**Kick-off memo: walking kit and coding robot for schools**

Our client, a classroom-robotics brand, wants a small two-wheeled coding robot and a six-legged crawler that it rides in. Pupils write a program, watch the robot drive, then build the crawler and see the same program walk. We build to contract: 30,000 sets a year.

**Needs**
- Robot alone: within 40 x 40 x 40 mm, for small hands. Robot in crawler: within 100 x 60 x 85 mm at every point of its walk, and no more than 40 g.
- Walks forward, backward and turns on a desk at 20 mm/s or better.
- One hour of walking per charge from a single 3.7 V cell. Teachers will charge one thing, not two, through Micro-USB type B, because schools own the leads.
- On its own wheels, the robot follows a 5 mm marker line, reads colours on paper and notices obstacles ahead and behind. It gives feedback by sound and by lights that a group round a table can see.
- A pupil of eight builds the crawler bare-handed within 30 minutes.
- The robot lifts out of the crawler with less than 10 N at the fingertips. Whatever retains it takes a 10 N thumb push without damage.
- A leg held by a child must not harm the drive.
- Survives a fall from a 0.75 m desk. Indoor use.
- Toy safety to EN 71-1 and EN 62115; the cell is out of reach without a tool.

**Cost**
Aim for a factory cost of $15 for the robot and $2 for the crawler kit. The kit figure is the tight one: the client sells it in class boxes and expects lost pieces to be replaced cheaply.

Layout, materials, processes and suppliers are open. Please come back with a layout, the drive calculation and an honest list of what still has to be tested.

---

**What walking asks of the drive**

I plan for 33 g: 17 g of robot and 16 g of crawler. That is 0.32 N on the floor, or about 0.16 N a side. A crank that lifts this through a 5.5 mm throw needs 0.16 x 5.5 = 0.9 mN m. With friction in the pivots I allow 1.5 mN m a side, an estimate to be tested. The other hard loads come from children: a held leg and a 10 N thumb.

**The robot's wheels as the crawler's engine**

The crawler could have its own motors and cell. At about 1.15 g a motor and 2.6 g for the cell, the set would reach 38 g before any board, so mass does not settle it. It would break the $2 aim, though, and give teachers a second thing to charge. So the robot's tyres drive the crawler, one a side, and steering comes free.

Gear teeth on the wheels would spoil them for the desk, and teeth do not slip when a leg is held. Instead each tyre presses on a smooth 33 mm drum. Friction is the clutch.

**From a 0.8 mm shaft to a 33 mm drum**

Inside a 40 mm robot there is little room for gears. A single 14 to 1 pair with an 8-tooth pinion needs about 115 teeth, which is 23 mm across even at module 0.2, twice the wheel. I let the bare motor shaft press on the 11.5 mm tyre. The tyre is then an idler between shaft and drum, so the ratio is 33 / 0.8 = 41.

- A 6 x 8 mm coreless motor gives 0.07 mN m rated. Less 0.032 of drag, that is 0.038 x 41 = 1.6 mN m at the drum, against 1.5 needed. There is too little in hand: friction must be measured, and may ask for a stronger motor.
- At 85 mm/s on the rim, the drum turns at 85 / 16.5 = 5.2 rad/s, or 49 rpm.

The wheel has 0.15 mm of radial float on its axle, so one load presses both contacts. It is acetal on a 1.5 mm stainless axle, with a 70 Shore O-ring as its tyre.

**Pressing tyre on drum**

Weight alone is too little. If all 20 g of robot and saddle stood on the tyres, each would carry 0.1 N, and with a friction of 0.8 the drum would get 0.1 x 0.8 x 16.5 = 1.3 mN m. So the saddle rocks on two rests at its front, and a leaf cut in its floor hooks under the frame's spine and pulls it down. The leaf is moulded 0.5 mm short of its place. At an estimated 2.2 N/mm it pulls 1.1 N, which with the weight puts 0.4 N on each tyre.

The drum then gets 0.4 x 0.8 x 16.5 = 5.3 mN m before the tyre slips. The motor's stall would give (0.2 - 0.032) x 41 = 6.9, so a held leg slips the tyre first. If mouldings scatter by 0.3 mm the load falls to about 0.3 N, and 4 mN m remain. It may also rise to 0.5 N: the tyre then slips at 6.6, too near 6.9 to be sure.

**Three legs from one crank**

A crank for each leg would need gears or coupling rods to keep three in step. One crank on the drum is enough: it carries the middle leg, and two links run from it to the tops of the front and rear legs. A third link guides the middle leg's top.

All links are 38 mm between centres. All legs are one lever, 19 mm above the pivot and 16 mm below. That makes six legs from one mould and six links from another, so spares are cheap and a pupil can hardly pick the wrong piece.

The middle foot sweeps about 20 mm and the corner feet about 10 mm. That is 30 mm a turn, or 30 x 49 / 60 = 25 mm/s. O-rings of 3.5 x 2 mm on the feet grip the desk.

The bars lie in three planes, each 3.3 mm thick with 0.1 mm between. This keeps the width to 49.4 mm.

**Joints a child can press together**

Screws would need a tool, so every pivot is a split, barbed 4.4 mm pin in a 4.6 mm eye. The drum stubs and front pins are moulded on the frame, and the crank pin on the drum. A moulded rear pin would carry only one leg and be 3.4 mm long, too short to spring. The rear legs therefore hang on loose double-ended pins, the same ones that join legs to links: eight in all.

**Holding the robot**

A sprung tab on the robot's front enters a slot in the saddle. At the rear a clip reaches 0.9 mm over the collar of the charging port. The clip is 10.8 mm wide and stands in front of the socket, so the robot must be lifted out to charge. I accept that, since it also saves any contacts in the kit.

**Packing the robot**

From below:
- A black tray carries the axles, the lower motor beds and the line board. Seven eyes stand 2 mm apart, so a 5 mm line covers at least two while it lies under the row. A white lamp and a colour sensor sit behind them.
- A white inner frame closes the motor beds. It carries the speaker and a 110 mAh cell, with the main board on its rim. A 0.2 mm crush rib over each motor takes up the scatter and clamps the can.
- Two clear shells let out the light of five lamps in front and one behind. Four infrared sensors look out between them, two forward and two back.

The motors plug into the line board. A 14-way flat cable joins the two boards, and the light strip has its own 12-way tail. Cell and speaker have side plugs. No cable crosses a moving joint.

**Moulds, and what they ask**

At 30,000 sets, and 180,000 legs, injection moulding pays. The kit is 24 ABS mouldings from six moulds, plus six bought rings. The shells are polycarbonate, for clarity and for falls. Shells, saddle and drums have walls of about 1 to 1.5 mm, while legs and links are bars up to 3.3 mm thick. Their main walls have draft, and the crossbars are cored from below. Motors, cell, speaker, O-rings, connectors and 1.4 x 6 mm screws are bought. The axles are cold-headed.

**Putting it together, and opening it**

In the factory the line board, wheels and motors go into the tray. The inner frame is screwed down over them from below. Then come speaker, cell, lower shell, light strip, main board and dome, closed by one rear screw. That screw is also the way in for a new cell, which lies under the main board.

The pupil stretches on the foot rings, snaps on drums, links and legs, pushes in the loose pins from the side, and presses on the saddle and then the robot.

**Check against the brief**

- Robot size (40 mm): met, about 33 x 33 mm in plan and 34 mm high.
- Crawler size (100 x 60 x 85 mm): met. It is about 87 mm long at the legs' full swing. It is 49.4 mm wide when level, and about 54 mm when it rolls on to one middle leg. It stands 69 mm high, and about 75 mm when both middle legs lift it.
- Mass (40 g): met by estimate, 33 g.
- Speed: to be tested, also backward and in turns; 25 mm/s by the sum above.
- One hour at 3.7 V: 110 mAh / 95 mA = 1.16 h on an estimated draw; to be tested. An aged cell with under 95 / 110 = 86% of its capacity misses the hour, so its life must be worked out.
- Micro-USB and one thing to charge: met, with the robot out of the saddle.
- Line, colour, obstacles, lights and sound: fitted, to be tested. In the saddle the line sensors see nothing and the sound is muffled.
- Build in 30 minutes by hand: no tool needed; the pins' push and the time are to be tested.
- Release below 10 N: about 7 N estimated; to be tested.
- 10 N thumb: to be tested. I expect the clip's root to yield near 16 N. A lasting push should stay below 9.6 N, and no stop stands behind the clip. The push in the brief is a short one, so the 16 N counts, which is 16 / 10 = 1.6 times the need. Repeated pushes must still be calculated, and may need a stop. If only the frame is held, the push also puts about 10 x 30 / 21.5 = 14 N on the saddle's front claws, whose strength isn't worked out.
- Held leg: the tyre slips first by calculation, but not surely at 0.5 N; to be tested. The controller needs a stall cut-off.
- Desk fall and toy standards: to be tested. The cell is behind a screw: met.
- Cost: not costed, so $15 and $2 stay open until parts and moulds are priced. One motor set, repeated pieces and six kit moulds serve it.

Weak spots that stay open:
- The leaf will creep over the years and lose some of its load. Each tyre needs 1.5 / (0.8 x 16.5) = 0.11 N; what remains must be calculated.
- The pins' halves spring 0.25 mm and should yield near 0.30 mm; the loose pins spring 0.20 mm and should yield near 0.24 mm. Moulding scatter may use that up: the barbs must then shrink or the slots deepen.
- Nothing ties the two drums in step. When both middle legs are down together, the body tips by about 9 degrees on to its front or rear feet. If it stumbles there, the drums need phase sensing, which isn't in the model yet.

design.py (build123d, millimetres) builds the pieces and their assembly, and ends with product, the parts list, where each made piece names the folder of its shop programs. Its other words: bodies: what moves as one, the first standing still; joins: how the copies of a body hold; joints: a tree, each at 0 in the pose drawn; flexible: thin and springy; loops: pins that close a linkage; couples: gears, screws, belts and cables; followers: pushed along until they touch; cables: drawn only; order: each copy with the way it comes from, and how far; show: about six seconds of the product at work; limbs: a latch, tab or flap that bends as part of its piece; yearly: how many are made in a year; spec: the ratings, loads, sizes and flows of such a product; drives: what moves each axis; balances: it walks, flies, swims or balances. Part 1 of 2:

FILE: design.py
"""Six-legged crawler with the two-wheeled coding robot (the host) that rides in it and drives it."""
import math

from build123d import *


DRAFT = 0.8
SLOPE = math.tan(math.radians(DRAFT))
SIDES = {"left": 1, "right": -1}  # the robot's own sides; it faces -y

# ---- Linkage: three planes a side, front drive link inside, legs in the middle, guide link and rear drive link outside
PIVOT_Y, THROW, LINK, LEG_TOP, LEG_FOOT = 33, 5.5, 38, 19, 16
CRANK_ANGLE = 180
THICK, FLOAT, BAR_END = 3.3, 0.1, 17.9
LAYER = THICK + FLOAT
INNER_X, LEG_X, OUTER_X = (BAR_END + k * LAYER for k in (-0.5, 0.5, 1.5))
BOSS_D, EYE_D, RECESS_D, RECESS_DEEP, EDGE_R, LEAD_IN = 7.4, 4.6, 5.6, 1.0, 0.35, 0.2
PIN_D, PIN_BORE, PIN_SLOT, BARB, HEAD_LONG, HEAD_LAND = 4.4, 2.5, 1.2, 0.25, 0.9, 0.3
SHORT_BARB = 0.2  # on the loose pins, whose short halves spring 0.24 before they yield
ROOT_R, SLOT_R, PIN_FLATS = 0.5, 0.45, 4.1  # the flats keep the slot's edges and their flash off the eye
LINK_HIGH, GROOVE_W, GROOVE_DEEP = 2.9, 1.0, 0.7
HIP_R, NECK_R, ANKLE, ANKLE_AT, RIM_W, PANEL_DEEP = 3.6, 20, 1.75, -11.8, 0.9, 0.7
RING_BORE, RING_CORD = 3.5, 2.0
HOOK_THICK, HOOK_R, SHANK_UP, PRONG_UP = 6.3, 1.4, 7.6, 3.0
HOOK_SEAT, HOOK_GAP = 3.8, 1.8  # stretch the ring by 9% and pinch its cord, so that it cannot roll

# ---- Frame, heights from the pivots' axis
BAR_D, SPINE_W, SPINE_TOP, SPINE_UNDER, FLANGE, WEB = 7.3, 7.2, 13.3, 9.9, 1.2, 1.4
ARCH_OUT = ((PIVOT_Y + 3.5, 0), (30.5, 8.9), (19, SPINE_TOP))
ARCH_IN = ((28.2, 0), (24.8, 6.3), (16, SPINE_UNDER))
ARCH_POCKET = ((33, 4.0), (29.8, 7.9), (25, 10.8), (21.5, 10.8), (25.6, 7.2), (27.8, 4.0))
BAR_WALL, BAR_RIB, BAR_RIB_END, BAR_POCKETS = 1.0, 1.0, 14.0, ((-7, 7), (9, 15.6))
BAR_POCKET_W, COLUMN_POCKET = 5.4, (0.6, 2.7, 4.4, 2.1)  # the column's: from, to, width and ceiling
COLUMN_R, COLUMN_BLEND = 3.5, 3.0  # carries the drums' stubs
DECK, PEG_D, PEG_Y, SADDLE_SINK = 14.2, 2.4, -17, 0.5  # the saddle rocks on two rests beside its peg, and may sink this far on to the rear pads
RESTS = ((PEG_Y, 2.0, DECK), (5, 4.0, DECK - SADDLE_SINK))  # place, length and height

# ---- Drum
DRUM_D, DRUM_W, DRUM_RIM, DRUM_WEB, DRUM_X, HUB_D = 33, 6.5, 1.1, 1.2, 13.8, 7.0
HUB_LONG = 9.8  # reaches in to the spine, so that the overhung crank cannot cock the drum
PAD_HIGH = INNER_X - THICK / 2 - FLOAT - DRUM_X
DRUM_HOLES = ((13, 3.8, 16, 0), (8.5, 3.3, 12, 15))  # pitch radius, diameter, count, first angle

# ---- Host, heights from the underside of its tyres
HOST_Y, HOST_R, HOST_HIGH, SEAM, SHELL = -6.5, 16, 33.8, 16.5, 1.1
EQUATOR = HOST_HIGH - HOST_R
BULGE_AT, BULGE_R, BULGE_BLEND = (12, 7.5), 3.8, 3.0
SHELL_FOOT, SHELL_TAPER, LIP_TOP = 2.3, 0.25, 3.4
PANEL_R, PANEL_W, PANEL_WALL, LOBE_W = 14.85, 6.0, 1.05, 5.7
CATCH_Z, CATCH_W, CATCH_HIGH, CATCH_OUT = 13.0, 3.0, 1.2, 15.4
TAB_W, TAB_Z, TAB_OUT, TAB_RAMP, TAB_LEAD = 3.0, (2.4, 3.8), 16.6, 0.35, 0.75  # its flat bears in the saddle's front slot; tilting the host, or a fingernail in the slot, frees it
TONGUE_W, TONGUE_TOP, SLIT = 4.2, 11.8, 0.8  # the tab's spring; its slits also let the sound out
SOUND_SLOT, SOUND_Z = (2.2, 0.9), (8.5, 10.4)  # before the speaker; shortened to leave the tongue its two edges
SENSOR_ANGLES, SENSOR_FACE, SENSOR_BACK = (29, -29, 151, -151), 16.3, 13.45  # angles from the front toward the left
SENSOR_TOP, SENSOR_LOW = (16.2, 2.5), (11.3, 2.3)  # height and radius of the housing's two ends
SENSOR_FLANGE = (0.45, 0.9)  # width and thickness; it lies behind the shell
LENS_D, LENS_LONG, LENS_Z, BEZEL_W = 2.8, 2.6, (15.1, 11.4), 0.6
BUTTON_Z, BUTTON_R, BUTTON_GAP_R, BUTTON_RING, BUTTON_NECK, BUTTON_HINGE = 22.7, 2.5, 3.8, 4.9, 1.3, 5.6
PORT_W, PORT_FACE, PORT_Z, PORT_MOUTH = 11.4, 16.0, (20.2, 26.3), (8.4, 3.3)
REAR_SCREW_Z, REAR_SCREW_SEAT = 13.8, 15.85
TRACK, WHEEL_Y, TYRE_BORE, TYRE_CORD, TYRE_FREE = 23, 4, 8.5, 1.5, 8  # the tyre's bore on its wheel, and as bought: 6% of stretch
# The wheel floats between drum and motor shaft, so one load presses both contacts; the saddle's spring leaf sets it.
# At 0.4 N the tyre gives 0.13 to the drum and 0.15 to the shaft, and the drum drops through its stub's play
DRUM_SQUEEZE, SHAFT_SQUEEZE, WHEEL_FLOAT = 0.25, 0.15, 0.15
CATCH_PLAY = 0.1
TYRE_R = TYRE_BORE / 2 + TYRE_CORD
WHEEL_D, WHEEL_W, WHEEL_HUB, WHEEL_RIM, SPOKE_W = 10.4, 3.1, 3.4, 6.8, 1.5
RELIEF_R, RELIEF_W, RELIEF_DEEP = 2.7, 2.0, 0.6  # a groove round the hub on the wheel's inner face, so that the gate's vestige runs clear of the chassis
AXLE_D, AXLE_LONG, AXLE_HEAD, AXLE_HEAD_HIGH = 1.5, 6.2, 2.5, 0.5
AXLE_BORE, AXLE_KNURL = 1.488, 2.8  # the axle's knurled end bites into the chassis
MOTOR_D, MOTOR_LONG, MOTOR_X, SHAFT_D, SHAFT_LONG = 6, 8, 9.7, 0.8, 3.2
MOTOR_Z = 2 * TYRE_R + SHAFT_D / 2 - SHAFT_SQUEEZE
CORE_R, CORE_WALL, CHASSIS_R, CHASSIS_WALL, FLOOR, CHASSIS_TOP = 12.6, 1.0, 13.5, 1.1, 1.0, 4.5
CHEEK_X, WELL_Y, CRADLE_X, CRADLE_W = 9.8, -2.2, (5.8, 9.15), 7.8
# A rib in each outer upper bed runs into the end stop. It is drawn as moulded: the core's screws flatten it on the motor's front end, and so clamp the can in the chassis
CRUSH_RIB_HIGH, CRUSH_RIB_LONG = 0.2, 1.3
GATE_FLAT = 12.9  # on the rear of the chassis's flange, so that the gate's vestige stands clear of the shell
SKID_AT, SKID = -10.8, (4.6, 1.5)
LINE_PITCH, LINE_COUNT, LINE_LAMP_Y, LINE_EYE_Y, WHITE_LAMP_Y, COLOUR_Y = 2.0, 7, -4.2, -7.2, 4.0, 7.2
LAMP_WINDOW, EYE_WINDOW, WHITE_WINDOW, COLOUR_WINDOW = 2.2, (1.0, 1.8), (3.4, 1.8), 2.6
# The line board lies on the floor with its lamps and eyes sunk in their windows, 1.6 over the paper: the bars between the windows
# shut out stray light, and the lit and the seen patch share 2.4
LINE_Z = FLOOR + CHASSIS_WALL
LINE_PEGS, LINE_FEET = ((-3.5, 6.0), (3.0, -9.1)), ((1.6, 8.6), (-5.8, -5.7), (0, -10.4))
SCREW_D, SCREW_LONG, SCREW_HEAD, SCREW_HEAD_HIGH, SCREW_PITCH, PILOT_D = 1.4, 6, 2.5, 0.5, 0.45, 1.1
FRONT_SCREWS, REAR_SCREWS, SCREW_SEAT, POST_D, POST_CORE = ((9.2, -5), (-9.2, -5)), ((4.2, 9.8), (-4.2, 9.8)), 1.6, 3.4, (1.4, 5.5)
CORE_SCREWS = FRONT_SCREWS + REAR_SCREWS
SHELF_Z = MOTOR_Z + MOTOR_D / 2
SHELF_TOP = SHELF_Z + CORE_WALL
BOARD_Z, BOARD_T, BOARD_R, BOARD_FLAT, BOARD_TAB = 24.3, 0.8, 12.8, 12.2, (9.0, 13.7)
BOARD_PEGS, PEG_HOLE, PEG_PLAY, NOTCH_Z = ((-9.9, -5.3), (9.9, -5.3)), 1.2, 0.14, 21.5
BOARD_RIBS = (25, -25)  # in the dome, over the board's front edge
PROX_BOARD, PROX_Z, PROX_LEAD_Z = (4.6, 9.2), 14.0, 17.7
# One flexible circuit, etched by a flex house, carries all six lights and the sensors' tracks; a rigid board under each sensor is soldered to it
STRIP_Z, STRIP_T, STRIP_ARC, LAMP_ANGLES, LAMP, LAMP_Z = (18.8, 24.1), 0.25, 66, (-60, -30, 0, 30, 60), (1.6, 3.2, 0.8), 21.1
BAND_TOP, BAND_END, STRIP_TAB = 21.3, 143, 2.9  # its narrow band runs round the right side and the rear to this angle
TAIL_LAMP, TAIL_LAMP_Z = (2.0, 1.6, 0.8), 17.9
CELL, CELL_Y = (17, 14, 6), 0.3
SPEAKER, SPEAKER_Y, SPEAKER_Z, GRILLE = (6, 2.2, 9), -10.8, 7.4, (4.6, 8.0)
USB, USB_FACE = (7.5, 5.0, 2.5), 14.6  # Micro-USB type B receptacle, mouth 6.9 x 1.85; a plug's grip stays 1.4 before it
SWITCH, SWITCH_X, SWITCH_Y, PLUNGER, SWITCH_TRAVEL = (2.9, 3.5, 1.35), 10.5, -1.2, (0.65, 1.7, 0.9), 0.2
PLUNGER_TIP, BUTTON_PLAY, BUTTON_RIB = SWITCH_X + SWITCH[0] / 2 + PLUNGER[0], 0.25, 1.1
# JST SUR connectors: pitch; the plug's thickness, length and depth in its socket; thickness and depth of the top-entry and the side-entry socket
WAY, PLUG, TOP_SOCKET, SIDE_SOCKET = 0.8, (1.3, 2.0, 1.2), (2.0, 1.75), (1.75, 2.7)
PLUG_GRIP = 0.03  # by which a plug is thicker than its socket's mouth
MOTOR_PLUG_AT, SIDE_PLUG_R, CELL_PLUG_ANGLE, SPEAKER_PLUG_ANGLE = (2.85, -1.0), 9.0, -120, 120
# Hirose FH34 flip-lock connectors for flat cables: pitch, depth and height, ways, and where the mouths lie
RIBBON_WAY, RIBBON_T, FLIP_LOCK, LINE_WAYS, STRIP_WAYS = 0.5, 0.3, (3.8, 1.0), 14, 12
LINE_MOUTH_Y, MAIN_MOUTH_Y, STRIP_MOUTH_X = -7.0, -8.4, -9.0
LINE_GAP, STRIP_GAP = ((ways + 1) * RIBBON_WAY + 0.7 for ways in (LINE_WAYS, STRIP_WAYS))  # the width of their ways
RIBBON_SLOT, SHELF_SLOT_Y, BOARD_SLOT_Y, BOARD_NOTCH_X = 1.2, -8.0, -10.2, -10.9

# ---- Saddle, in the host's heights; widths are counted out from the host's outline
RIM_Z, RIM_OUT, RIM_IN, KNEE_Z, KNEE_OUT, KNEE_IN = 12.5, 1.55, 0.3, 2.1, 1.3, -0.1  # the bore centres the host's foot within 0.15
SADDLE_WALL, CONE_RUN, WELL_TOP, WELL_X, WELL_FRONT, WELL_REAR = 1.4, 1.5, 1.0, 6.6, -4.4, 12.8
NOTCH_R, NOTCH_LOW, SLOT_W = 2.65, 7.6, 7.0
CLIP_W, CLIP_Y, CLIP_TOP = 10.8, 16.5, 28.2
CLIP_T, CLIP_FOOT, CLIP_GROOVE, CLIP_TOOTH, CLIP_TIP = (2.8, 1.6), 12.0, 7.6, (2.3, 3.6), 15.1  # thickness at the rim and at the top; the foot ties it to the floor
# A leaf cut in the floor hooks under the spine and draws the saddle down on the drums. It is drawn as moulded, LEAF_BEND short of its hook's place
LEAF_W, LEAF_ROOT, LEAF_Y, LEAF_HEAD, LEAF_SLIT, LEAF_BEND = 4.8, 11.0, -1.8, 5.2, 0.6, 0.5
# Pairs of claws under the spine's lower flange, by place and play: the leaf's, and a front and a rear pair that only stop a pull
CLAWS, CLAW_W, CLAW_T, CLAW_BARB = ((LEAF_Y, -LEAF_BEND), (-8.0, 0.2), (-HOST_Y, 0.6)), 3.0, 1.15, 0.45


def meet(a, ra, b, rb, way=1):
    """The point that lies ra from a and rb from b, to the left (way 1) or right (-1) of the line from a to b."""
    d = math.dist(a, b)
    ux, uy = (b[0] - a[0]) / d, (b[1] - a[1]) / d
    along = (ra**2 - rb**2 + d**2) / (2 * d)
    off = way * math.sqrt(ra**2 - along**2)
    return a[0] + along * ux - off * uy, a[1] + along * uy + off * ux


def toward(a, b, far):
    """The point at this distance from a on the line to b."""
    return tuple(p + (q - p) * far / math.dist(a, b) for p, q in zip(a, b))


CRANK_0 = (THROW * math.cos(math.radians(CRANK_ANGLE)), THROW * math.sin(math.radians(CRANK_ANGLE)))
RING_R = RING_BORE / 2 + RING_CORD
AXIS_Z = RING_R + LEG_FOOT / LEG_TOP * meet(CRANK_0, LINK, (PIVOT_Y, 0), LEG_TOP)[1]
FRONT, REAR, HUB, CRANK = (-PIVOT_Y, AXIS_Z), (PIVOT_Y, AXIS_Z), (0, AXIS_Z), (CRANK_0[0], AXIS_Z + CRANK_0[1])
FRONT_TOP, MIDDLE_TOP, REAR_TOP = meet(FRONT, LEG_TOP, CRANK, LINK), meet(FRONT, LINK, CRANK, LEG_TOP), meet(CRANK, LINK, REAR, LEG_TOP)
LEGS = ((FRONT, FRONT_TOP), (CRANK, MIDDLE_TOP), (REAR, REAR_TOP))
LINKS = ((INNER_X, CRANK, FRONT_TOP), (OUTER_X, FRONT, MIDDLE_TOP), (OUTER_X, CRANK, REAR_TOP))
HOST_Z = AXIS_Z + math.sqrt((DRUM_D / 2 + TYRE_R - DRUM_SQUEEZE) ** 2 - (HOST_Y + WHEEL_Y) ** 2) - TYRE_R
SADDLE_UNDER = AXIS_Z + DECK - HOST_Z
SADDLE_FLOOR = SADDLE_UNDER + SADDLE_WALL
UP = (Align.CENTER, Align.CENTER, Align.MIN)
DOWN = (Align.CENTER, Align.CENTER, Align.MAX)


def level(z):
    return Plane.XY.offset(z)


def facing(angle, far):
    """An upright plane that looks outward, this many degrees from the host's front and this far from its axis."""
    return Plane.XZ.rotated((0, 0, angle)).offset(far)


# ======== Crawler


def split_pin(length, root=0, flats=True, barb=BARB):
    """A pin along +z from 0 with a barbed head, and a radius at its root. Each barb, sprung inward, has the eye's own radius."""
    with BuildPart() as pin:
        Cylinder(PIN_D / 2, length - HEAD_LONG, align=UP)
        with BuildSketch(level(length - HEAD_LONG)):
            SlotCenterToCenter(2 * barb, EYE_D)
        extrude(amount=HEAD_LAND)
        extrude(pin.faces().sort_by(Axis.Z)[-1], amount=HEAD_LONG - HEAD_LAND, taper=33)
        if flats:
            Box(RECESS_D, PIN_FLATS, 3 * length, mode=Mode.INTERSECT)
        if root:
            with BuildSketch(Plane.XZ):
                Rectangle(PIN_D / 2 + root, root, align=Align.MIN)
                with Locations((PIN_D / 2 + root, root)):
                    Circle(root, mode=Mode.SUBTRACT)
            revolve(axis=Axis.Z)
    return pin.part


def pin_hollow(length, slot_deep, bore_deep, over=0.0):
    """The bore and the slot that let a split pin's barbs spring in."""
    with BuildPart() as hollow:
        with BuildSketch(level(length + over)):
            Rectangle(PIN_SLOT + 2 * over * SLOPE, EYE_D + 0.4)
        extrude(amount=-slot_deep - over, taper=DRAFT)
        fillet(hollow.faces().sort_by(Axis.Z)[0].edges().filter_by(Axis.Y), SLOT_R)
        with BuildSketch(level(length + over)):
            Circle(PIN_BORE / 2 + over * SLOPE)
        extrude(amount=-bore_deep - over, taper=DRAFT)
    return hollow.part


def eye():
    """A pivot hole through a leg or link, recessed on both faces for a pin's head."""
    land = THICK / 2 - RECESS_DEEP
    half = [(EYE_D / 2, land - LEAD_IN / 2), (EYE_D / 2 + LEAD_IN / 4, land), (RECESS_D / 2, land), (RECESS_D / 2 + 0.02, THICK / 2), (0, THICK / 2)]
    with BuildPart() as hole:
        with BuildSketch(Plane.XZ):
            Polygon(*[(r, -z) for r, z in reversed(half)], *half, align=None)
        revolve(axis=Axis.Z)
    return hole.part


def make_link():
    with BuildPart() as link:
        with BuildSketch() as outline:
            Rectangle(LINK, LINK_HIGH, align=(Align.MIN, Align.CENTER))
            with Locations((0, 0), (LINK, 0)):
                Circle(BOSS_D / 2)
            fillet([v for v in outline.vertices() if abs(v.Y) > 1], 0.6)
        extrude(amount=THICK / 2, taper=DRAFT)
        fillet(link.faces().sort_by(Axis.Z)[-1].edges(), EDGE_R)
        with BuildSketch(level(THICK / 2)):
            with Locations((LINK / 2, 0)):
                SlotOverall(LINK - BOSS_D - 0.6, GROOVE_W + 0.1)
        extrude(amount=-GROOVE_DEEP, taper=4, mode=Mode.SUBTRACT)
        mirror(about=Plane.XY)
        with Locations((0, 0), (LINK, 0)):
            add(eye(), mode=Mode.SUBTRACT)
    return link.part


def leg_outline(inset=0.0):
    """Top boss, hollow neck, hip and tapering shin, along x; the top lies on +x from the pivot, the shin on -x."""
    lean = math.asin((HIP_R - ANKLE) / -ANKLE_AT)
    hip_r, top_r, ankle = HIP_R - inset, BOSS_D / 2 - inset, ANKLE - inset
    pivot, top = (0, 0), (LEG_TOP, 0)
    centre = meet(pivot, HIP_R + NECK_R, top, BOSS_D / 2 + NECK_R)
    shin, hip, head = (-hip_r * math.sin(lean), hip_r * math.cos(lean)), toward(pivot, centre, hip_r), toward(top, centre, top_r)
    with BuildSketch() as outline:
        with BuildLine():
            RadiusArc((LEG_TOP + top_r, 0), head, -top_r)
            RadiusArc(head, hip, NECK_R + inset)
            RadiusArc(hip, shin, -hip_r)
            Polyline(shin, (ANKLE_AT, ankle), (ANKLE_AT, 0))
            mirror(about=Plane.XZ)
        make_face()
        fillet(outline.vertices().group_by(Axis.X)[0], 0.6)
    return outline.sketch


def foot_hook():
    """The J that runs down the leg's outer face, through the ring's bore and up on the inside; the ring's centre is its origin."""
    cord_at, gap = (HOOK_SEAT + HOOK_GAP) / 2, HOOK_GAP
    with BuildPart() as hook:
        bend = (HOOK_THICK - HOOK_SEAT) / 2
        with BuildSketch(Plane.YZ.offset(bend)):
            RectangleRounded(HOOK_SEAT, HOOK_THICK, HOOK_R)
        extrude(amount=SHANK_UP - bend)
        with BuildSketch(Plane.YZ.offset(bend)):
            RectangleRounded(HOOK_SEAT, HOOK_THICK, HOOK_R)
            split(bisect_by=Plane.ZX)
        revolve(axis=Axis((bend, 0, 0), (0, -1, 0)), revolution_arc=180)
        chamfer(hook.faces().sort_by(Axis.X)[-1].edges(), 0.8)
        with BuildSketch(Plane.XZ):
            with Locations((cord_at, 0)):
                Circle(gap / 2)
            Polygon((cord_at, gap / 2), (cord_at, -gap / 2), (PRONG_UP, -gap / 2), (PRONG_UP, -HOOK_THICK), (2 * SHANK_UP, -HOOK_THICK), (2 * SHANK_UP, gap / 2), align=None)
        extrude(amount=HOOK_SEAT, both=True, mode=Mode.SUBTRACT)
        Torus(cord_at, gap / 2 + 0.02, mode=Mode.SUBTRACT)
    return hook.part


def make_leg():
    """One shape serves all six places; +z is its outer face."""
    with BuildPart() as leg:
        extrude(leg_outline(), amount=THICK / 2, taper=DRAFT)
        fillet(leg.faces().sort_by(Axis.Z)[-1].edges(), EDGE_R)
        mirror(about=Plane.XY)
        with BuildSketch(level(THICK / 2)):
            add(leg_outline(RIM_W))
            with Locations((0, 0), (LEG_TOP, 0)):
                Circle(BOSS_D / 2 + 0.2, mode=Mode.SUBTRACT)
            with Locations((SHANK_UP - LEG_FOOT + 0.4, 0)):
                Rectangle(LEG_FOOT, BOSS_D, align=(Align.MAX, Align.CENTER), mode=Mode.SUBTRACT)
        extrude(amount=-PANEL_DEEP, mode=Mode.SUBTRACT)
        with Locations((-LEG_FOOT, 0)):
            add(foot_hook())
        with Locations((0, 0), (LEG_TOP, 0)):
            add(eye(), mode=Mode.SUBTRACT)
    return leg.part


SNAP_PIN_ENDS = (Location(), Rot(0, 0, 90) * Rot(180, 0, 0))  # the slots cross, so each may run past the middle
SNAP_PIN_HOLLOW = (LAYER, LAYER + 2.0, LAYER)


def make_snap_pin():
    with BuildPart() as pin:
        with Locations(*SNAP_PIN_ENDS):
            add(split_pin(LAYER, flats=False, barb=SHORT_BARB))
        with Locations(*SNAP_PIN_ENDS):
            add(pin_hollow(*SNAP_PIN_HOLLOW), mode=Mode.SUBTRACT)
    return pin.part


CRANK_PIN = 3 * LAYER + FLOAT / 2
CRANK_HOLLOW = (CRANK_PIN, 6.5, 7.2)


def make_drum():
    """The web's outer face lies at z = 0 and the crank pin on +x."""
    r, inner = DRUM_D / 2, DRUM_D / 2 - DRUM_RIM
    with BuildPart() as drum:
        with BuildSketch(Plane.XZ):
            Polygon(
                (EYE_D / 2, -RECESS_DEEP), (EYE_D / 2 + 0.08, 0.3 - HUB_LONG), (EYE_D / 2 + 0.38, -HUB_LONG), (HUB_D / 2, -HUB_LONG), (HUB_D / 2 + 0.12, -DRUM_WEB),
                (inner - 0.15, -DRUM_WEB), (inner - 0.05, -DRUM_W), (r - 0.07, -DRUM_W), (r + 0.03, 0), (0, 0), (0, -RECESS_DEEP), align=None)
        revolve(axis=Axis.Z)
        with BuildSketch():
            for pitch_r, d, count, first in DRUM_HOLES:
                with Locations(*[p for p in PolarLocations(pitch_r, count, first) if math.dist(tuple(p.position)[:2], (THROW, 0)) > (BOSS_D + d) / 2]):
                    Circle(d / 2)
        extrude(amount=-DRUM_WEB, mode=Mode.SUBTRACT)
        with Locations((THROW, 0)):
            Cylinder(BOSS_D / 2 - 0.2, PAD_HIGH, align=UP)
        with Locations((0, 0, -RECESS_DEEP)):
            Cylinder(RECESS_D / 2, RECESS_DEEP + PAD_HIGH, align=UP, mode=Mode.SUBTRACT)
        with Locations((THROW, 0, PAD_HIGH)):
            add(split_pin(CRANK_PIN, ROOT_R))
            add(pin_hollow(*CRANK_HOLLOW), mode=Mode.SUBTRACT)
        with BuildSketch(level(-DRUM_WEB)):  # cored from behind against sink
            with Locations((THROW, 0)):
                Circle(PIN_BORE / 2)
        extrude(amount=DRUM_WEB + 2.5, taper=DRAFT, mode=Mode.SUBTRACT)
    return drum.part


STUB_X = DRUM_X - HUB_LONG - FLOAT


def pin_seat(x, y):
    """The root of a pin that points to the left, with its slot level and its barbs above and below."""
    return Plane((x, y, 0), x_dir=(0, 0, 1), z_dir=(1, 0, 0))


# Seat, root radius, then length and depth of slot and of bore, of the front pin and the drum's stub
FRAME_PINS = {"front pin": (pin_seat(BAR_END, -PIVOT_Y), ROOT_R, (2 * LAYER, 6.5, 7.4)), "stub": (pin_seat(STUB_X, 0), ROOT_R / 2, (HUB_LONG + FLOAT, 6.6, 9.2))}


def rear_eye():
    """A pin moulded here would be too short to spring, so the rear leg hangs on a loose pin, whose inner barbs open in the bar's pocket"""
    with BuildPart() as hole:
        with Locations(pin_seat(BAR_END, PIVOT_Y)):
            Cylinder(EYE_D / 2, BAR_END - BAR_POCKETS[1][1] + 0.3, align=DOWN)
            Cone(EYE_D / 2, EYE_D / 2 + 0.3, 0.3, align=DOWN)
    return hole.part


def bar_pockets(y):
    """The vaulted hollows under the left half of a crossbar, with a rib along their middle."""
    with BuildPart() as pockets:
        with BuildSketch(level(-BAR_D / 2)):
            for x0, x1 in BAR_POCKETS:
                with Locations(((x0 + x1) / 2, y)):
                    RectangleRounded(x1 - x0, BAR_POCKET_W, 0.3)
        extrude(amount=BAR_D, taper=2 * DRAFT)
        with BuildSketch(Plane.YZ):
            with Locations((y, 0)):
                Circle(BAR_D / 2 - BAR_WALL)
                Rectangle(BAR_D, BAR_D, align=(Align.CENTER, Align.MAX))
        extrude(amount=BAR_END, mode=Mode.INTERSECT)
        with BuildSketch(level(-BAR_D / 2)):
            with Locations((0, y)):
                Rectangle(2 * (BAR_RIB_END if y > 0 else BAR_END), BAR_RIB)
        extrude(amount=BAR_D, taper=-DRAFT, mode=Mode.SUBTRACT)
    return pockets.part


def spine_slab():
    """The spine's width, drawn in toward the top."""
    with BuildPart() as slab:
        with BuildSketch(Plane.XZ):
            Trapezoid(SPINE_W, DECK, 90 - DRAFT, align=(Align.CENTER, Align.MIN))
        extrude(amount=PIVOT_Y + BAR_D, both=True)
    return slab.part


def spine_pockets():
    """The hollows that make the spine an I-beam, at the web's face."""
    with BuildSketch(Plane.YZ.offset(WEB / 2)) as pockets:
        with BuildLine():
            ThreePointArc(*ARCH_POCKET[:3])
            Line(*ARCH_POCKET[2:4])
            ThreePointArc(*ARCH_POCKET[3:])
            Line(ARCH_POCKET[-1], ARCH_POCKET[0])
        make_face()
        mirror(about=Plane.YZ)
        with Locations((0, SPINE_TOP - FLANGE)):
            Rectangle(2 * ARCH_POCKET[3][0] - 2 * FLANGE, 1.2, align=(Align.CENTER, Align.MAX))
        with Locations((0, COLUMN_R + 0.7)):
            Rectangle(2 * (COLUMN_R - FLANGE), SPINE_UNDER - COLUMN_R - 0.7, align=(Align.CENTER, Align.MIN))
    return pockets.sketch


def make_frame():
    with BuildPart() as frame:
        with BuildSketch(Plane.YZ) as side:  # arch and column
            with BuildLine():
                ThreePointArc(*ARCH_OUT)
                Polyline(ARCH_OUT[2], (0, SPINE_TOP), (0, 0), (COLUMN_R, 0), (COLUMN_R + 0.15, SPINE_UNDER), ARCH_IN[2])
                ThreePointArc(*ARCH_IN)
                Line(ARCH_IN[0], ARCH_OUT[0])
            make_face()
            fillet(side.vertices().sort_by_distance((COLUMN_R, SPINE_UNDER, 0))[0], COLUMN_BLEND)
            mirror(about=Plane.YZ)
        extrude(amount=SPINE_W)
        for y, long, top in RESTS:
            with Locations((SPINE_W / 2 - FLANGE - 0.15, y, SPINE_TOP)):
                Box(2 * FLANGE, long, top - SPINE_TOP, align=(Align.MIN, Align.CENTER, Align.MIN))
        add(spine_slab(), mode=Mode.INTERSECT)
        extrude(spine_pockets(), amount=SPINE_W, dir=(1, 0, 0), mode=Mode.SUBTRACT)
        with BuildSketch(Plane.YZ):  # crossbars
            with Locations((-PIVOT_Y, 0), (PIVOT_Y, 0)):
                Circle(BAR_D / 2)
        extrude(amount=BAR_END)
        with BuildSketch(Plane.YZ):  # drum's shoulder
            Circle(COLUMN_R - 0.1)
        extrude(amount=STUB_X)
        chamfer([e for e in frame.edges().filter_by(GeomType.CIRCLE) if e.center().X > BAR_END - 0.01], 0.25)
        add([bar_pockets(-PIVOT_Y), bar_pockets(PIVOT_Y), rear_eye()], mode=Mode.SUBTRACT)
        x0, x1, wide, ceiling = COLUMN_POCKET
        with BuildSketch(level(-COLUMN_R)):  # the column's foot is cored from below
            with Locations(((x0 + x1) / 2, 0)):
                RectangleRounded(x1 - x0, wide, 0.5)
        extrude(amount=COLUMN_R + ceiling, taper=2 * DRAFT, mode=Mode.SUBTRACT)
        for seat, root, hollow in FRAME_PINS.values():
            with Locations(seat):
                add(split_pin(hollow[0], root))
                add(pin_hollow(*hollow), mode=Mode.SUBTRACT)
        mirror(about=Plane.YZ)
        with Locations((0, PEG_Y, SPINE_TOP)):
            Cone(PEG_D / 2, PEG_D / 2 - 0.03, DECK - SPINE_TOP + SADDLE_WALL, align=UP)
        chamfer(frame.edges().group_by(Axis.Z)[-1], 0.3)
    return frame.part


def host_plan(grow, z):
    """The host's outline, a circle with a bulge over the rear of each wheel, grown outward and lying at height z."""
    origin, r, blend = (0, 0), HOST_R + grow, BULGE_BLEND - grow
    before, behind = (meet(origin, HOST_R + BULGE_BLEND, BULGE_AT, BULGE_R + BULGE_BLEND, way) for way in (-1, 1))
    a, b, c, d = toward(before, origin, blend), toward(before, BULGE_AT, blend), toward(behind, BULGE_AT, blend), toward(behind, origin, blend)
    with BuildSketch(level(z)) as plan:
        with BuildLine():
            RadiusArc((0, -r), a, -r)
            RadiusArc(a, b, blend)
            RadiusArc(b, c, -(BULGE_R + grow))
            RadiusArc(c, d, blend)
            RadiusArc(d, (0, r), -r)
            mirror(about=Plane.YZ)
        make_face()
    return plan.sketch


def host_form(*rows):
    """A solid through the host's outline at several (growth, height)."""
    with BuildPart() as form:
        loft([host_plan(*row) for row in rows], ruled=True)
    return form.part


def saddle_slot():
    """The front slot that takes the host's tab; its floor runs out into the chamfer."""
    with BuildPart() as slot:
        with BuildSketch(Plane.YZ):
            Polygon((-15.2, TAB_Z[1]), (-TAB_OUT - 3, TAB_Z[1]), (-TAB_OUT - 3, TAB_Z[0] - 1.0), (0.4 - TAB_OUT, TAB_Z[0] - 0.1), (-15.2, TAB_Z[0] - 0.1), align=None)
        extrude(amount=SLOT_W / 2, both=True)
    return slot.part


def saddle_notch(angle):
    """Leaves one of the host's proximity sensors free."""
    low, side = NOTCH_LOW + NOTCH_R, NOTCH_R + 0.1
    with BuildPart() as notch:
        with BuildSketch(facing(angle, HOST_R - 1)):
            with BuildLine():
                ThreePointArc((-NOTCH_R, low), (0, NOTCH_LOW), (NOTCH_R, low))
                for s in (1, -1):
                    Line((s * NOTCH_R, low), (s * side, RIM_Z - 1))
                    RadiusArc((s * side, RIM_Z - 1), (s * (side + 0.9), RIM_Z), s * 1.0)
                Line((-side - 0.9, RIM_Z), (side + 0.9, RIM_Z))
            make_face()
        extrude(amount=4)
    return notch.part


def clip_groove():
    """Runs down the inside of the clip from its teeth and out through the chamfer: it forms the teeth and clears the host's rear screw"""
    with BuildPart() as groove:
        with BuildSketch(level(PORT_Z[1])):
            with Locations((0, CLIP_Y + 0.2)):
                Rectangle(CLIP_GROOVE, CLIP_Y - CLIP_TIP + 0.6, align=(Align.CENTER, Align.MAX))
        extrude(amount=PORT_Z[1] - SADDLE_UNDER, dir=(0, 0, -1), taper=-0.6)
    return groove.part


CLAW_X = SPINE_W / 2  # the claws' inner faces
CLAW_Z = AXIS_Z + SPINE_UNDER - HOST_Z  # the flange that they catch under
LEAF_HALF = CLAW_X + CLAW_T + 0.05  # half the width of the leaf's head


def claw_windows():
    """Openings in the saddle's floor through which the claws' barbs are formed."""
    with BuildPart() as windows:
        for y, play in CLAWS:
            with BuildSketch(level(CLAW_Z - play)):
                with Locations(*[(s * (CLAW_X - 0.5), y) for s in (1, -1)]):
                    Rectangle(1.0, CLAW_W + 0.2)
            extrude(amount=1.5 - CLAW_Z + play, taper=-DRAFT)
    return windows.part


def leaf_slits():
    """What frees the leaf and its head from the saddle's floor."""
    with BuildPart() as slits:
        with BuildSketch(level(SADDLE_UNDER)):
            with Locations((0, LEAF_Y)):
                RectangleRounded(2 * (LEAF_HALF + LEAF_SLIT), LEAF_HEAD + 2 * LEAF_SLIT, 0.4 + LEAF_SLIT)
                RectangleRounded(LEAF_W + 2 * LEAF_SLIT, LEAF_ROOT - LEAF_Y, 0.25, align=(Align.CENTER, Align.MIN))
                RectangleRounded(2 * LEAF_HALF, LEAF_HEAD, 0.4, mode=Mode.SUBTRACT)
                Rectangle(LEAF_W, LEAF_ROOT - LEAF_Y, align=(Align.CENTER, Align.MIN), mode=Mode.SUBTRACT)
        extrude(amount=SADDLE_WALL)
    return slits.part


def make_saddle():
    cone = lambda grow, z0, z: grow - CONE_RUN * (z0 - z)
    knee_in = KNEE_Z + 0.3
    out_low, in_low = cone(KNEE_OUT, KNEE_Z, WELL_TOP), cone(KNEE_IN, knee_in, WELL_TOP)
    foot_r, floor_r = HOST_R + cone(KNEE_OUT, KNEE_Z, SADDLE_FLOOR), HOST_R + cone(KNEE_IN, knee_in, SADDLE_FLOOR)
    with BuildPart() as saddle:
        add(host_form((out_low, WELL_TOP), (KNEE_OUT, KNEE_Z), (RIM_OUT, RIM_Z)))
        with BuildSketch(Plane.XZ):
            Polygon((0, SADDLE_UNDER), (foot_r - 0.1, SADDLE_UNDER), (foot_r, SADDLE_FLOOR), (HOST_R + out_low - 0.1, WELL_TOP), (0, WELL_TOP), align=None)
        revolve(axis=Axis.Z)
        with BuildSketch(Plane.YZ):  # rear clip, rising from a buttress
            Polygon((CLIP_FOOT, SADDLE_UNDER), (CLIP_Y + CLIP_T[0] - 0.2, SADDLE_UNDER), (CLIP_Y + CLIP_T[0], RIM_Z), (CLIP_Y + CLIP_T[1], CLIP_TOP),
                    (CLIP_Y + 0.2, CLIP_TOP), (CLIP_Y, RIM_Z), (CLIP_FOOT, RIM_Z), align=None)
        clip = extrude(amount=CLIP_W, both=True, mode=Mode.PRIVATE)
        with BuildSketch(Plane.XZ) as tongue:
            Polygon((-CLIP_W / 2 + 0.2, SADDLE_UNDER), (CLIP_W / 2 - 0.2, SADDLE_UNDER), (CLIP_W / 2, RIM_Z), (CLIP_W / 2 - 0.3, CLIP_TOP), (-CLIP_W / 2 + 0.3, CLIP_TOP), (-CLIP_W / 2, RIM_Z), align=None)
            fillet(tongue.vertices().group_by(Axis.Y)[-1], 2.0)
        add(clip & extrude(amount=-2 * HOST_R, mode=Mode.PRIVATE))
        add(host_form((in_low, WELL_TOP), (KNEE_IN, knee_in), (RIM_IN, RIM_Z)), mode=Mode.SUBTRACT)
        with Locations((0, 0, SADDLE_FLOOR)):
            Cone(floor_r, HOST_R + in_low - 0.1, WELL_TOP - SADDLE_FLOOR, align=UP, mode=Mode.SUBTRACT)
        with BuildSketch(Plane.YZ.offset(CLIP_TOOTH[0]), Plane.YZ.offset(-CLIP_TOOTH[1])):  # teeth over the host's port; its rear screw passes between them
            Polygon((CLIP_TIP, PORT_Z[1]), (CLIP_Y + 0.5, PORT_Z[1]), (CLIP_Y + 0.5, CLIP_TOP), (CLIP_Y + 0.1, CLIP_TOP), (CLIP_TIP, PORT_Z[1] + 0.4), align=None)
        extrude(amount=CLIP_TOOTH[1] - CLIP_TOOTH[0])
        add(clip_groove(), mode=Mode.SUBTRACT)
        add(saddle_slot(), mode=Mode.SUBTRACT)
        add([saddle_notch(angle) for angle in SENSOR_ANGLES], mode=Mode.SUBTRACT)
        with BuildSketch(level(WELL_TOP)) as wells:  # the drums reach up through these cuts to the tyres
            with Locations((WELL_X, WELL_FRONT)):
                Rectangle(HOST_R, WELL_REAR - WELL_FRONT, align=Align.MIN)
            mirror(about=Plane.YZ)
        extrude(amount=-4, mode=Mode.SUBTRACT)
        extrude(host_plan(in_low + 0.8, WELL_TOP) & wells.sketch, amount=1, dir=(0, 0, 1), mode=Mode.SUBTRACT)
        add(leaf_slits(), mode=Mode.SUBTRACT)
        for y, play in CLAWS:
            catch = CLAW_Z - play
            with BuildSketch(Plane.XZ.offset(-y)):
                Polygon((CLAW_X, SADDLE_UNDER), (CLAW_X, catch), (CLAW_X - CLAW_BARB, catch), (CLAW_X - CLAW_BARB, catch - 0.3), (CLAW_X + 0.1, catch - 1.15),
                        (CLAW_X + CLAW_T - 0.05, catch - 1.15), (LEAF_HALF, SADDLE_UNDER), align=None)
                mirror(about=Plane.YZ)
            extrude(amount=CLAW_W / 2, both=True)
        add(claw_windows(), mode=Mode.SUBTRACT)
        with Locations((0, PEG_Y - HOST_Y, SADDLE_UNDER)):
            Cylinder(PEG_D / 2 + 0.05, SADDLE_WALL, align=UP, mode=Mode.SUBTRACT)
    return saddle.part


# ======== Host


def sensor_outline(grow):
    """The egg shape of a proximity sensor's housing, at the host's heights."""
    (top, top_r), (low, low_r) = ((z, r + grow) for z, r in (SENSOR_TOP, SENSOR_LOW))
    lean = math.asin((top_r - low_r) / (top - low))
    upper, lower = ((r * math.cos(lean), z - r * math.sin(lean)) for z, r in ((top, top_r), (low, low_r)))
    with BuildSketch() as egg:
        with BuildLine():
            ThreePointArc(upper, (0, top + top_r), (-upper[0], upper[1]))
            Line((-upper[0], upper[1]), (-lower[0], lower[1]))
            ThreePointArc((-lower[0], lower[1]), (0, low - low_r), lower)
            Line(lower, upper)
        make_face()
    return egg.sketch


def sensor_prisms(grow, start, end):
    with BuildPart() as prisms:
        with BuildSketch(*[facing(angle, start) for angle in SENSOR_ANGLES]):
            add(sensor_outline(grow))
        extrude(amount=end - start)
    return prisms.part


def make_sensor_housing():
    """Its back lies at z = 0; y is the host's height."""
    deep = SENSOR_FACE - SENSOR_BACK
    with BuildPart() as housing:
        extrude(sensor_outline(SENSOR_FLANGE[0]), amount=SENSOR_FLANGE[1])
        extrude(sensor_outline(0), amount=deep, taper=DRAFT)
        fillet(housing.faces().sort_by(Axis.Z)[-1].edges(), 0.25)
        with Locations(*[(0, z) for z in LENS_Z]):
            Cylinder(LENS_D / 2 + 0.05, deep, align=UP, mode=Mode.SUBTRACT)
        chamfer([edge for rim in housing.faces().sort_by(Axis.Z)[-1].inner_wires() for edge in rim.edges()], 0.2)
    return housing.part


def rear_screw_hole():
    with BuildPart() as hole:
        with Locations(facing(180, PANEL_R - 1.5)):
            with Locations((0, REAR_SCREW_Z)):
                Cylinder(SCREW_D / 2 + 0.1, 5, align=UP)
    return hole.part


def tongue_slits():
    """The two slits that free the tongue, and the sound slots between them."""
    with BuildPart() as slits:
        with BuildSketch(facing(0, CORE_R - 1)):
            with Locations(*[(s * (TONGUE_W + SLIT) / 2, TONGUE_TOP) for s in (1, -1)]):
                RectangleRounded(SLIT, TONGUE_TOP, 0.35, align=(Align.CENTER, Align.MAX))
            with Locations(*[(0, z) for z in SOUND_Z]):
                SlotOverall(*SOUND_SLOT)
        extrude(amount=HOST_R - CORE_R + 1)
    return slits.part


def tongue_room():
    """The gap in the shell's lip into which the tongue springs back."""
    inner = PANEL_R - PANEL_WALL
    with BuildPart() as room:
        with Locations((0, 0, SEAM)):
            Cone(inner - (SEAM - SHELL_FOOT) * SLOPE, inner, SEAM - SHELL_FOOT, align=DOWN)
        Box(TONGUE_W + SLIT, HOST_R, SEAM, align=(Align.CENTER, Align.MAX, Align.MIN), mode=Mode.INTERSECT)
    return room.part


def make_lower_shell():
    drop, inner = SEAM - SHELL_FOOT, PANEL_R - PANEL_WALL
    with BuildPart() as shell:
        add(host_form((-SHELL_TAPER - 0.4, SHELL_FOOT), (-SHELL_TAPER, SHELL_FOOT + 0.4), (0, SEAM)))
        with Locations((0, 0, SEAM)):  # low, curved bezels round the sensors
            lower = Cone(HOST_R + 0.02, HOST_R + 0.14, 9, align=DOWN, mode=Mode.PRIVATE)
        add(sensor_prisms(BEZEL_W, PANEL_R, HOST_R + 1) & lower)
        with BuildPart(mode=Mode.SUBTRACT):  # the room, less the two sunken panels that the dome's lobes lie on
            add(host_form((-SHELL - SHELL_TAPER, LIP_TOP), (-SHELL, SEAM)))
            with BuildPart(mode=Mode.SUBTRACT):
                with BuildSketch(level(SEAM)):
                    Rectangle(PANEL_W + 2 * PANEL_WALL - 0.1, 3 * HOST_R)
                extrude(amount=-drop, taper=-DRAFT)
                with Locations((0, 0, SEAM)):
                    Cone(inner - drop * SLOPE, inner, drop, align=DOWN, mode=Mode.SUBTRACT)
        with BuildPart(mode=Mode.SUBTRACT):
            with BuildSketch(level(SEAM)):
                Rectangle(PANEL_W - 0.1, 3 * HOST_R)
            extrude(amount=-drop, taper=-DRAFT)
            with Locations((0, 0, SEAM)):
                Cone(PANEL_R - drop * SLOPE, PANEL_R, drop, align=DOWN, mode=Mode.SUBTRACT)
        with BuildSketch(level(SHELL_FOOT)):  # the opening within the lip
            Circle(CORE_R + 0.15)
            with Locations((0, WHEEL_Y)):
                RectangleRounded(TRACK + WHEEL_W + 0.6, 2 * TYRE_R - 0.2, 1.2)
        extrude(amount=LIP_TOP - SHELL_FOOT, mode=Mode.SUBTRACT)
        add(sensor_prisms(0.08, SENSOR_BACK, HOST_R + 1), mode=Mode.SUBTRACT)
        with BuildSketch(Plane.YZ):  # barb for the dome's front lobe
            Polygon((0.4 - PANEL_R, CATCH_Z), (0.4 - PANEL_R, CATCH_Z + CATCH_HIGH), (0.1 - PANEL_R, CATCH_Z + CATCH_HIGH), (-CATCH_OUT, CATCH_Z + 0.3), (-CATCH_OUT, CATCH_Z), align=None)
        extrude(amount=CATCH_W / 2, both=True)
        with BuildSketch(Plane.YZ):  # tab for the saddle
            Polygon((0.7 - PANEL_R, TAB_Z[1]), (TAB_RAMP - TAB_OUT, TAB_Z[1]), (-TAB_OUT, TAB_Z[1] - 0.3), (-TAB_OUT, TAB_Z[1] - 0.55), (TAB_LEAD - TAB_OUT, TAB_Z[0]), (0.7 - PANEL_R, TAB_Z[0]), align=None)
        extrude(amount=TAB_W / 2, both=True)
        add([tongue_slits(), tongue_room()], mode=Mode.SUBTRACT)
        add(rear_screw_hole(), mode=Mode.SUBTRACT)
    return shell.part


def dome_cuts():
    """What is cut through the dome from the side: the slot round the button, the front lobe's window, the port."""
    with BuildPart() as button:
        with BuildSketch(facing(90, HOST_R + 1)):
            with Locations((0, BUTTON_Z)):
                Circle(BUTTON_GAP_R)
                RectangleRounded(BUTTON_HINGE + 0.2, 2 * BUTTON_R + 0.4, 0.3, align=(Align.MIN, Align.CENTER))
                Circle(BUTTON_R, mode=Mode.SUBTRACT)
                Rectangle(2 * BUTTON_HINGE, BUTTON_NECK, align=(Align.MIN, Align.CENTER), mode=Mode.SUBTRACT)
        extrude(amount=-7)
        add(cupola(HOST_R - SHELL - 0.2, SEAM, 0), mode=Mode.SUBTRACT)
    with BuildPart() as window:
        with Locations((0, 0.3 - PANEL_R, CATCH_Z - CATCH_PLAY)):
            Box(CATCH_W + 0.3, 3, CATCH_HIGH + 3 * CATCH_PLAY, align=(Align.CENTER, Align.MAX, Align.MIN))
    with BuildPart() as port:
        with BuildSketch(facing(180, USB_FACE - 0.5)):
            with Locations((0, BOARD_Z - USB[2] / 2)):
                RectangleRounded(*PORT_MOUTH, 0.6)
        extrude(amount=4)
    return button.part, window.part, port.part

def cupola(r, low, slope):
    """A hemisphere on the host's equator, with a skirt that widens down to this height."""
    with BuildPart() as solid:
        with BuildSketch(facing(180, 0)):
            with BuildLine():
                Polyline((0, EQUATOR + r), (0, low), (r + (EQUATOR - low) * slope, low), (r, EQUATOR))
                RadiusArc((r, EQUATOR), (0, EQUATOR + r), -r)
            make_face()
        revolve(axis=Axis.Z)
    return solid.part


def make_dome():
    with BuildPart() as dome:
        add(cupola(HOST_R, SEAM, 0))
        extrude(host_plan(0.1, SEAM), amount=0.9, dir=(0, 0, 1))
        with Locations(*[(s * BULGE_AT[0], BULGE_AT[1], SEAM - 0.6) for s in (1, -1)]):  # blisters over the bulges
            Sphere(BULGE_R)
        add(sensor_prisms(BEZEL_W, PANEL_R, SENSOR_FACE - 0.1))
        with BuildPart():  # raised ring round the power button
            with BuildSketch(facing(90, 10)):
                with Locations((0, BUTTON_Z)):
                    Circle(BUTTON_RING)
                    Rectangle(BUTTON_RING + 1, 2 * BUTTON_R + 0.2, align=(Align.MIN, Align.CENTER), mode=Mode.SUBTRACT)
                    Circle(BUTTON_GAP_R - 0.2, mode=Mode.SUBTRACT)
            extrude(amount=8)
            add(cupola(HOST_R + 0.4, SEAM, 0), mode=Mode.INTERSECT)
        with BuildSketch(facing(180, 10)):  # collar of the charging port
            with Locations((0, sum(PORT_Z) / 2)):
                RectangleRounded(PORT_W, PORT_Z[1] - PORT_Z[0], 1.6)
        extrude(amount=PORT_FACE - 10)
        with BuildSketch(facing(180, 10)):  # flat shield from the collar down to the seam
            with Locations((0, SEAM)):
                Rectangle(PORT_W - 0.8, PORT_Z[0] + 1.6 - SEAM, align=(Align.CENTER, Align.MIN))
        extrude(amount=PORT_FACE - 10.2)
        split(bisect_by=level(SEAM))
        with BuildPart():  # front and rear lobes
            with BuildSketch(facing(0, 10)):
                with Locations((0, SEAM)):
                    Trapezoid(LOBE_W, SEAM - CATCH_Z + 1.3, 87, rotation=180, align=(Align.CENTER, Align.MIN))
            extrude(amount=8)
            with BuildSketch(facing(180, 10)):
                with Locations((0, SEAM)):
                    Trapezoid(LOBE_W, SEAM - REAR_SCREW_Z, 80, rotation=180, align=(Align.CENTER, Align.MIN))
                with Locations((0, REAR_SCREW_Z)):
                    Circle(2.3)
            extrude(amount=8)
            Cylinder(HOST_R, SEAM, align=UP, mode=Mode.INTERSECT)
        with BuildSketch(facing(180, HOST_R - 0.5)):  # ring round the screw's head
            with Locations((0, REAR_SCREW_Z)):
                Circle(2.2)
        extrude(amount=0.8)
        with BuildPart(mode=Mode.SUBTRACT):  # the room
            add(cupola(HOST_R - SHELL, CATCH_Z - 3, SLOPE))
            with Locations(*[(s * BULGE_AT[0], BULGE_AT[1], SEAM - 0.6) for s in (1, -1)]):
                Sphere(BULGE_R - SHELL)
            with BuildSketch(level(SEAM)):  # way for the socket and the board's tab
                Rectangle(USB[0] + 0.55, USB_FACE + 0.25, align=(Align.CENTER, Align.MIN))
                Rectangle(BOARD_TAB[0] + 0.5, BOARD_TAB[1] + 0.25, align=(Align.CENTER, Align.MIN))
            extrude(amount=BOARD_Z + BOARD_T + CATCH_PLAY - SEAM, taper=DRAFT)
            with Locations(*[facing(angle, BOARD_R - 0.7) for angle in BOARD_RIBS]):  # with the way's ceiling they keep the board on its pegs
                with Locations((0, BOARD_Z + BOARD_T + CATCH_PLAY)):
                    Box(1.0, 2, 2, align=(Align.CENTER, Align.MIN, Align.MIN), mode=Mode.SUBTRACT)
            with Locations((PLUNGER_TIP + BUTTON_PLAY, SWITCH_Y, BUTTON_Z + 0.2)):  # rib that presses the switch
                Box(3, BUTTON_RIB, 5, align=(Align.MIN, Align.CENTER, Align.MIN), mode=Mode.SUBTRACT)
        add(sensor_prisms(0.08, SENSOR_BACK, HOST_R + 1), mode=Mode.SUBTRACT)
        add(dome_cuts(), mode=Mode.SUBTRACT)
        add(rear_screw_hole(), mode=Mode.SUBTRACT)
        with BuildSketch(facing(180, REAR_SCREW_SEAT)):
            with Locations((0, REAR_SCREW_Z)):
                Circle(SCREW_HEAD / 2 + 0.1)
        extrude(amount=1, mode=Mode.SUBTRACT)
    return dome.part


def wheel_wells(x, y, z):
    """Both sides beyond x and behind y."""
    with BuildSketch(level(z)) as wells:
        with Locations((x, y)):
            Rectangle(HOST_R, 2 * HOST_R, align=Align.MIN)
        mirror(about=Plane.YZ)
    return wells.sketch


def motor_beds():
    with BuildPart() as beds:
        with Locations((0, WHEEL_Y, MOTOR_Z)):
            Cylinder(MOTOR_D / 2, 2 * CHEEK_X, rotation=(0, 90, 0))
    return beds.part


AXLE_X = TRACK / 2 + WHEEL_W / 2 - AXLE_HEAD_HIGH + FLOAT  # under the axle's head


def axle_hole():
    with BuildPart() as hole:
        with BuildSketch(Plane.YZ.offset(AXLE_X - AXLE_LONG)):
            with Locations((WHEEL_Y, TYRE_R)):
                Circle(AXLE_BORE / 2)
        extrude(amount=AXLE_LONG)
    return hole.part


def make_chassis():
    """The black tray under the host, with the holes for the wheels' axles and the lower halves of the motors' beds."""
    top = FLOOR + CHASSIS_WALL
    with BuildPart() as chassis:
        with BuildSketch(Plane.XZ):
            Polygon((0, FLOOR), (CORE_R - 0.25, FLOOR), (CORE_R - 0.05, FLOOR + 0.2), (CORE_R, LIP_TOP), (CHASSIS_R, LIP_TOP), (CHASSIS_R, CHASSIS_TOP), (0, CHASSIS_TOP), align=None)
        revolve(axis=Axis.Z)
        extrude(wheel_wells(CHEEK_X, WELL_Y, 0), amount=CHASSIS_TOP, dir=(0, 0, 1), mode=Mode.SUBTRACT)
        with Locations((0, -CORE_R - 0.1, LIP_TOP)):  # the flange stands back from the shell's tongue
            Box(CHASSIS_R, 2, CHASSIS_TOP, align=(Align.CENTER, Align.MAX, Align.MIN), mode=Mode.SUBTRACT)
        with Locations((0, GATE_FLAT, LIP_TOP)):
            Box(CHASSIS_R, 2, CHASSIS_TOP, align=(Align.CENTER, Align.MIN, Align.MIN), mode=Mode.SUBTRACT)
        with BuildSketch(level(top)):
            Circle(CORE_R - CHASSIS_WALL)
            add(wheel_wells(CHEEK_X - CHASSIS_WALL, WELL_Y - CHASSIS_WALL, 0), mode=Mode.SUBTRACT)
        extrude(amount=CHASSIS_TOP - top, mode=Mode.SUBTRACT)
        with BuildSketch(level(top)):  # motor towers
            with Locations(*[(s * x, WHEEL_Y) for s in (1, -1) for x in CRADLE_X]):
                Rectangle(1.3, CRADLE_W + 0.4)
        extrude(amount=MOTOR_Z - 0.1 - top, taper=DRAFT)
        with BuildSketch(level(top)):  # axle blocks between them
            with Locations(*[(s * sum(CRADLE_X) / 2, WHEEL_Y) for s in (1, -1)]):
                Rectangle(CRADLE_X[1] - CRADLE_X[0], 3.4)
        extrude(amount=TYRE_R + 1.8 - top, taper=DRAFT)
        add(motor_beds(), mode=Mode.SUBTRACT)
        add([axle_hole(), axle_hole().mirror(Plane.YZ)], mode=Mode.SUBTRACT)
        with Locations(*[(x, y, top) for x, y in CORE_SCREWS]):
            Cylinder(POST_D / 2 + 0.1, CHASSIS_TOP - top, align=UP)
        with Locations(*[(x, y, FLOOR) for x, y in CORE_SCREWS]):
            Cylinder(SCREW_HEAD / 2 + 0.1, SCREW_SEAT - FLOOR, align=UP, mode=Mode.SUBTRACT)
            Cylinder(SCREW_D / 2 + 0.1, CHASSIS_TOP, align=UP, mode=Mode.SUBTRACT)
        with Locations(*[(x, y, top) for x, y in LINE_PEGS]):
            Cylinder((PEG_HOLE - PEG_PLAY) / 2, BOARD_T, align=UP)
        with BuildSketch(level(FLOOR)):  # windows of the line lamps, the line sensors, the white lamp and the colour sensor
            with Locations((0, LINE_LAMP_Y)):
                RectangleRounded(LINE_COUNT * LINE_PITCH - 0.4, LAMP_WINDOW, 0.6)
            with Locations((0, LINE_EYE_Y)):
                with GridLocations(LINE_PITCH, 0, LINE_COUNT, 1):
                    Rectangle(*EYE_WINDOW)
            with Locations((0, WHITE_LAMP_Y)):
                RectangleRounded(*WHITE_WINDOW, 0.4)
            with Locations((0, COLOUR_Y)):
                RectangleRounded(COLOUR_WINDOW, COLOUR_WINDOW, 0.7, rotation=45)
        extrude(amount=CHASSIS_WALL, mode=Mode.SUBTRACT)
        with BuildSketch(level(FLOOR)):
            with Locations((0, SKID_AT)):
                RectangleRounded(*SKID, 0.6)
        extrude(amount=-FLOOR, taper=12)
    return chassis.part


def speaker_pocket():
    with BuildPart() as pocket:
        with BuildSketch(level(SPEAKER_Z)):
            with Locations((0, SPEAKER_Y)):
                Rectangle(SPEAKER[0] + 0.04, SPEAKER[1] + 1.2, align=(Align.CENTER, Align.MIN))
        extrude(amount=BOARD_Z - SPEAKER_Z, taper=-DRAFT)
    return pocket.part


def core_side_cuts():
    """The speaker's window in front and the pilot hole of the rear screw."""
    with BuildPart() as window:
        with BuildSketch(facing(0, -SPEAKER_Y - 0.3)):
            with Locations((0, SPEAKER_Z + SPEAKER[2] / 2)):
                RectangleRounded(*GRILLE, 1.5)
        extrude(amount=5)
    with BuildPart() as pilot:
        with BuildSketch(facing(180, REAR_SCREW_SEAT - SCREW_LONG - 0.6)):
            with Locations((0, REAR_SCREW_Z)):
                Circle(PILOT_D / 2)
        extrude(amount=SCREW_LONG + 1)
    return window.part, pilot.part
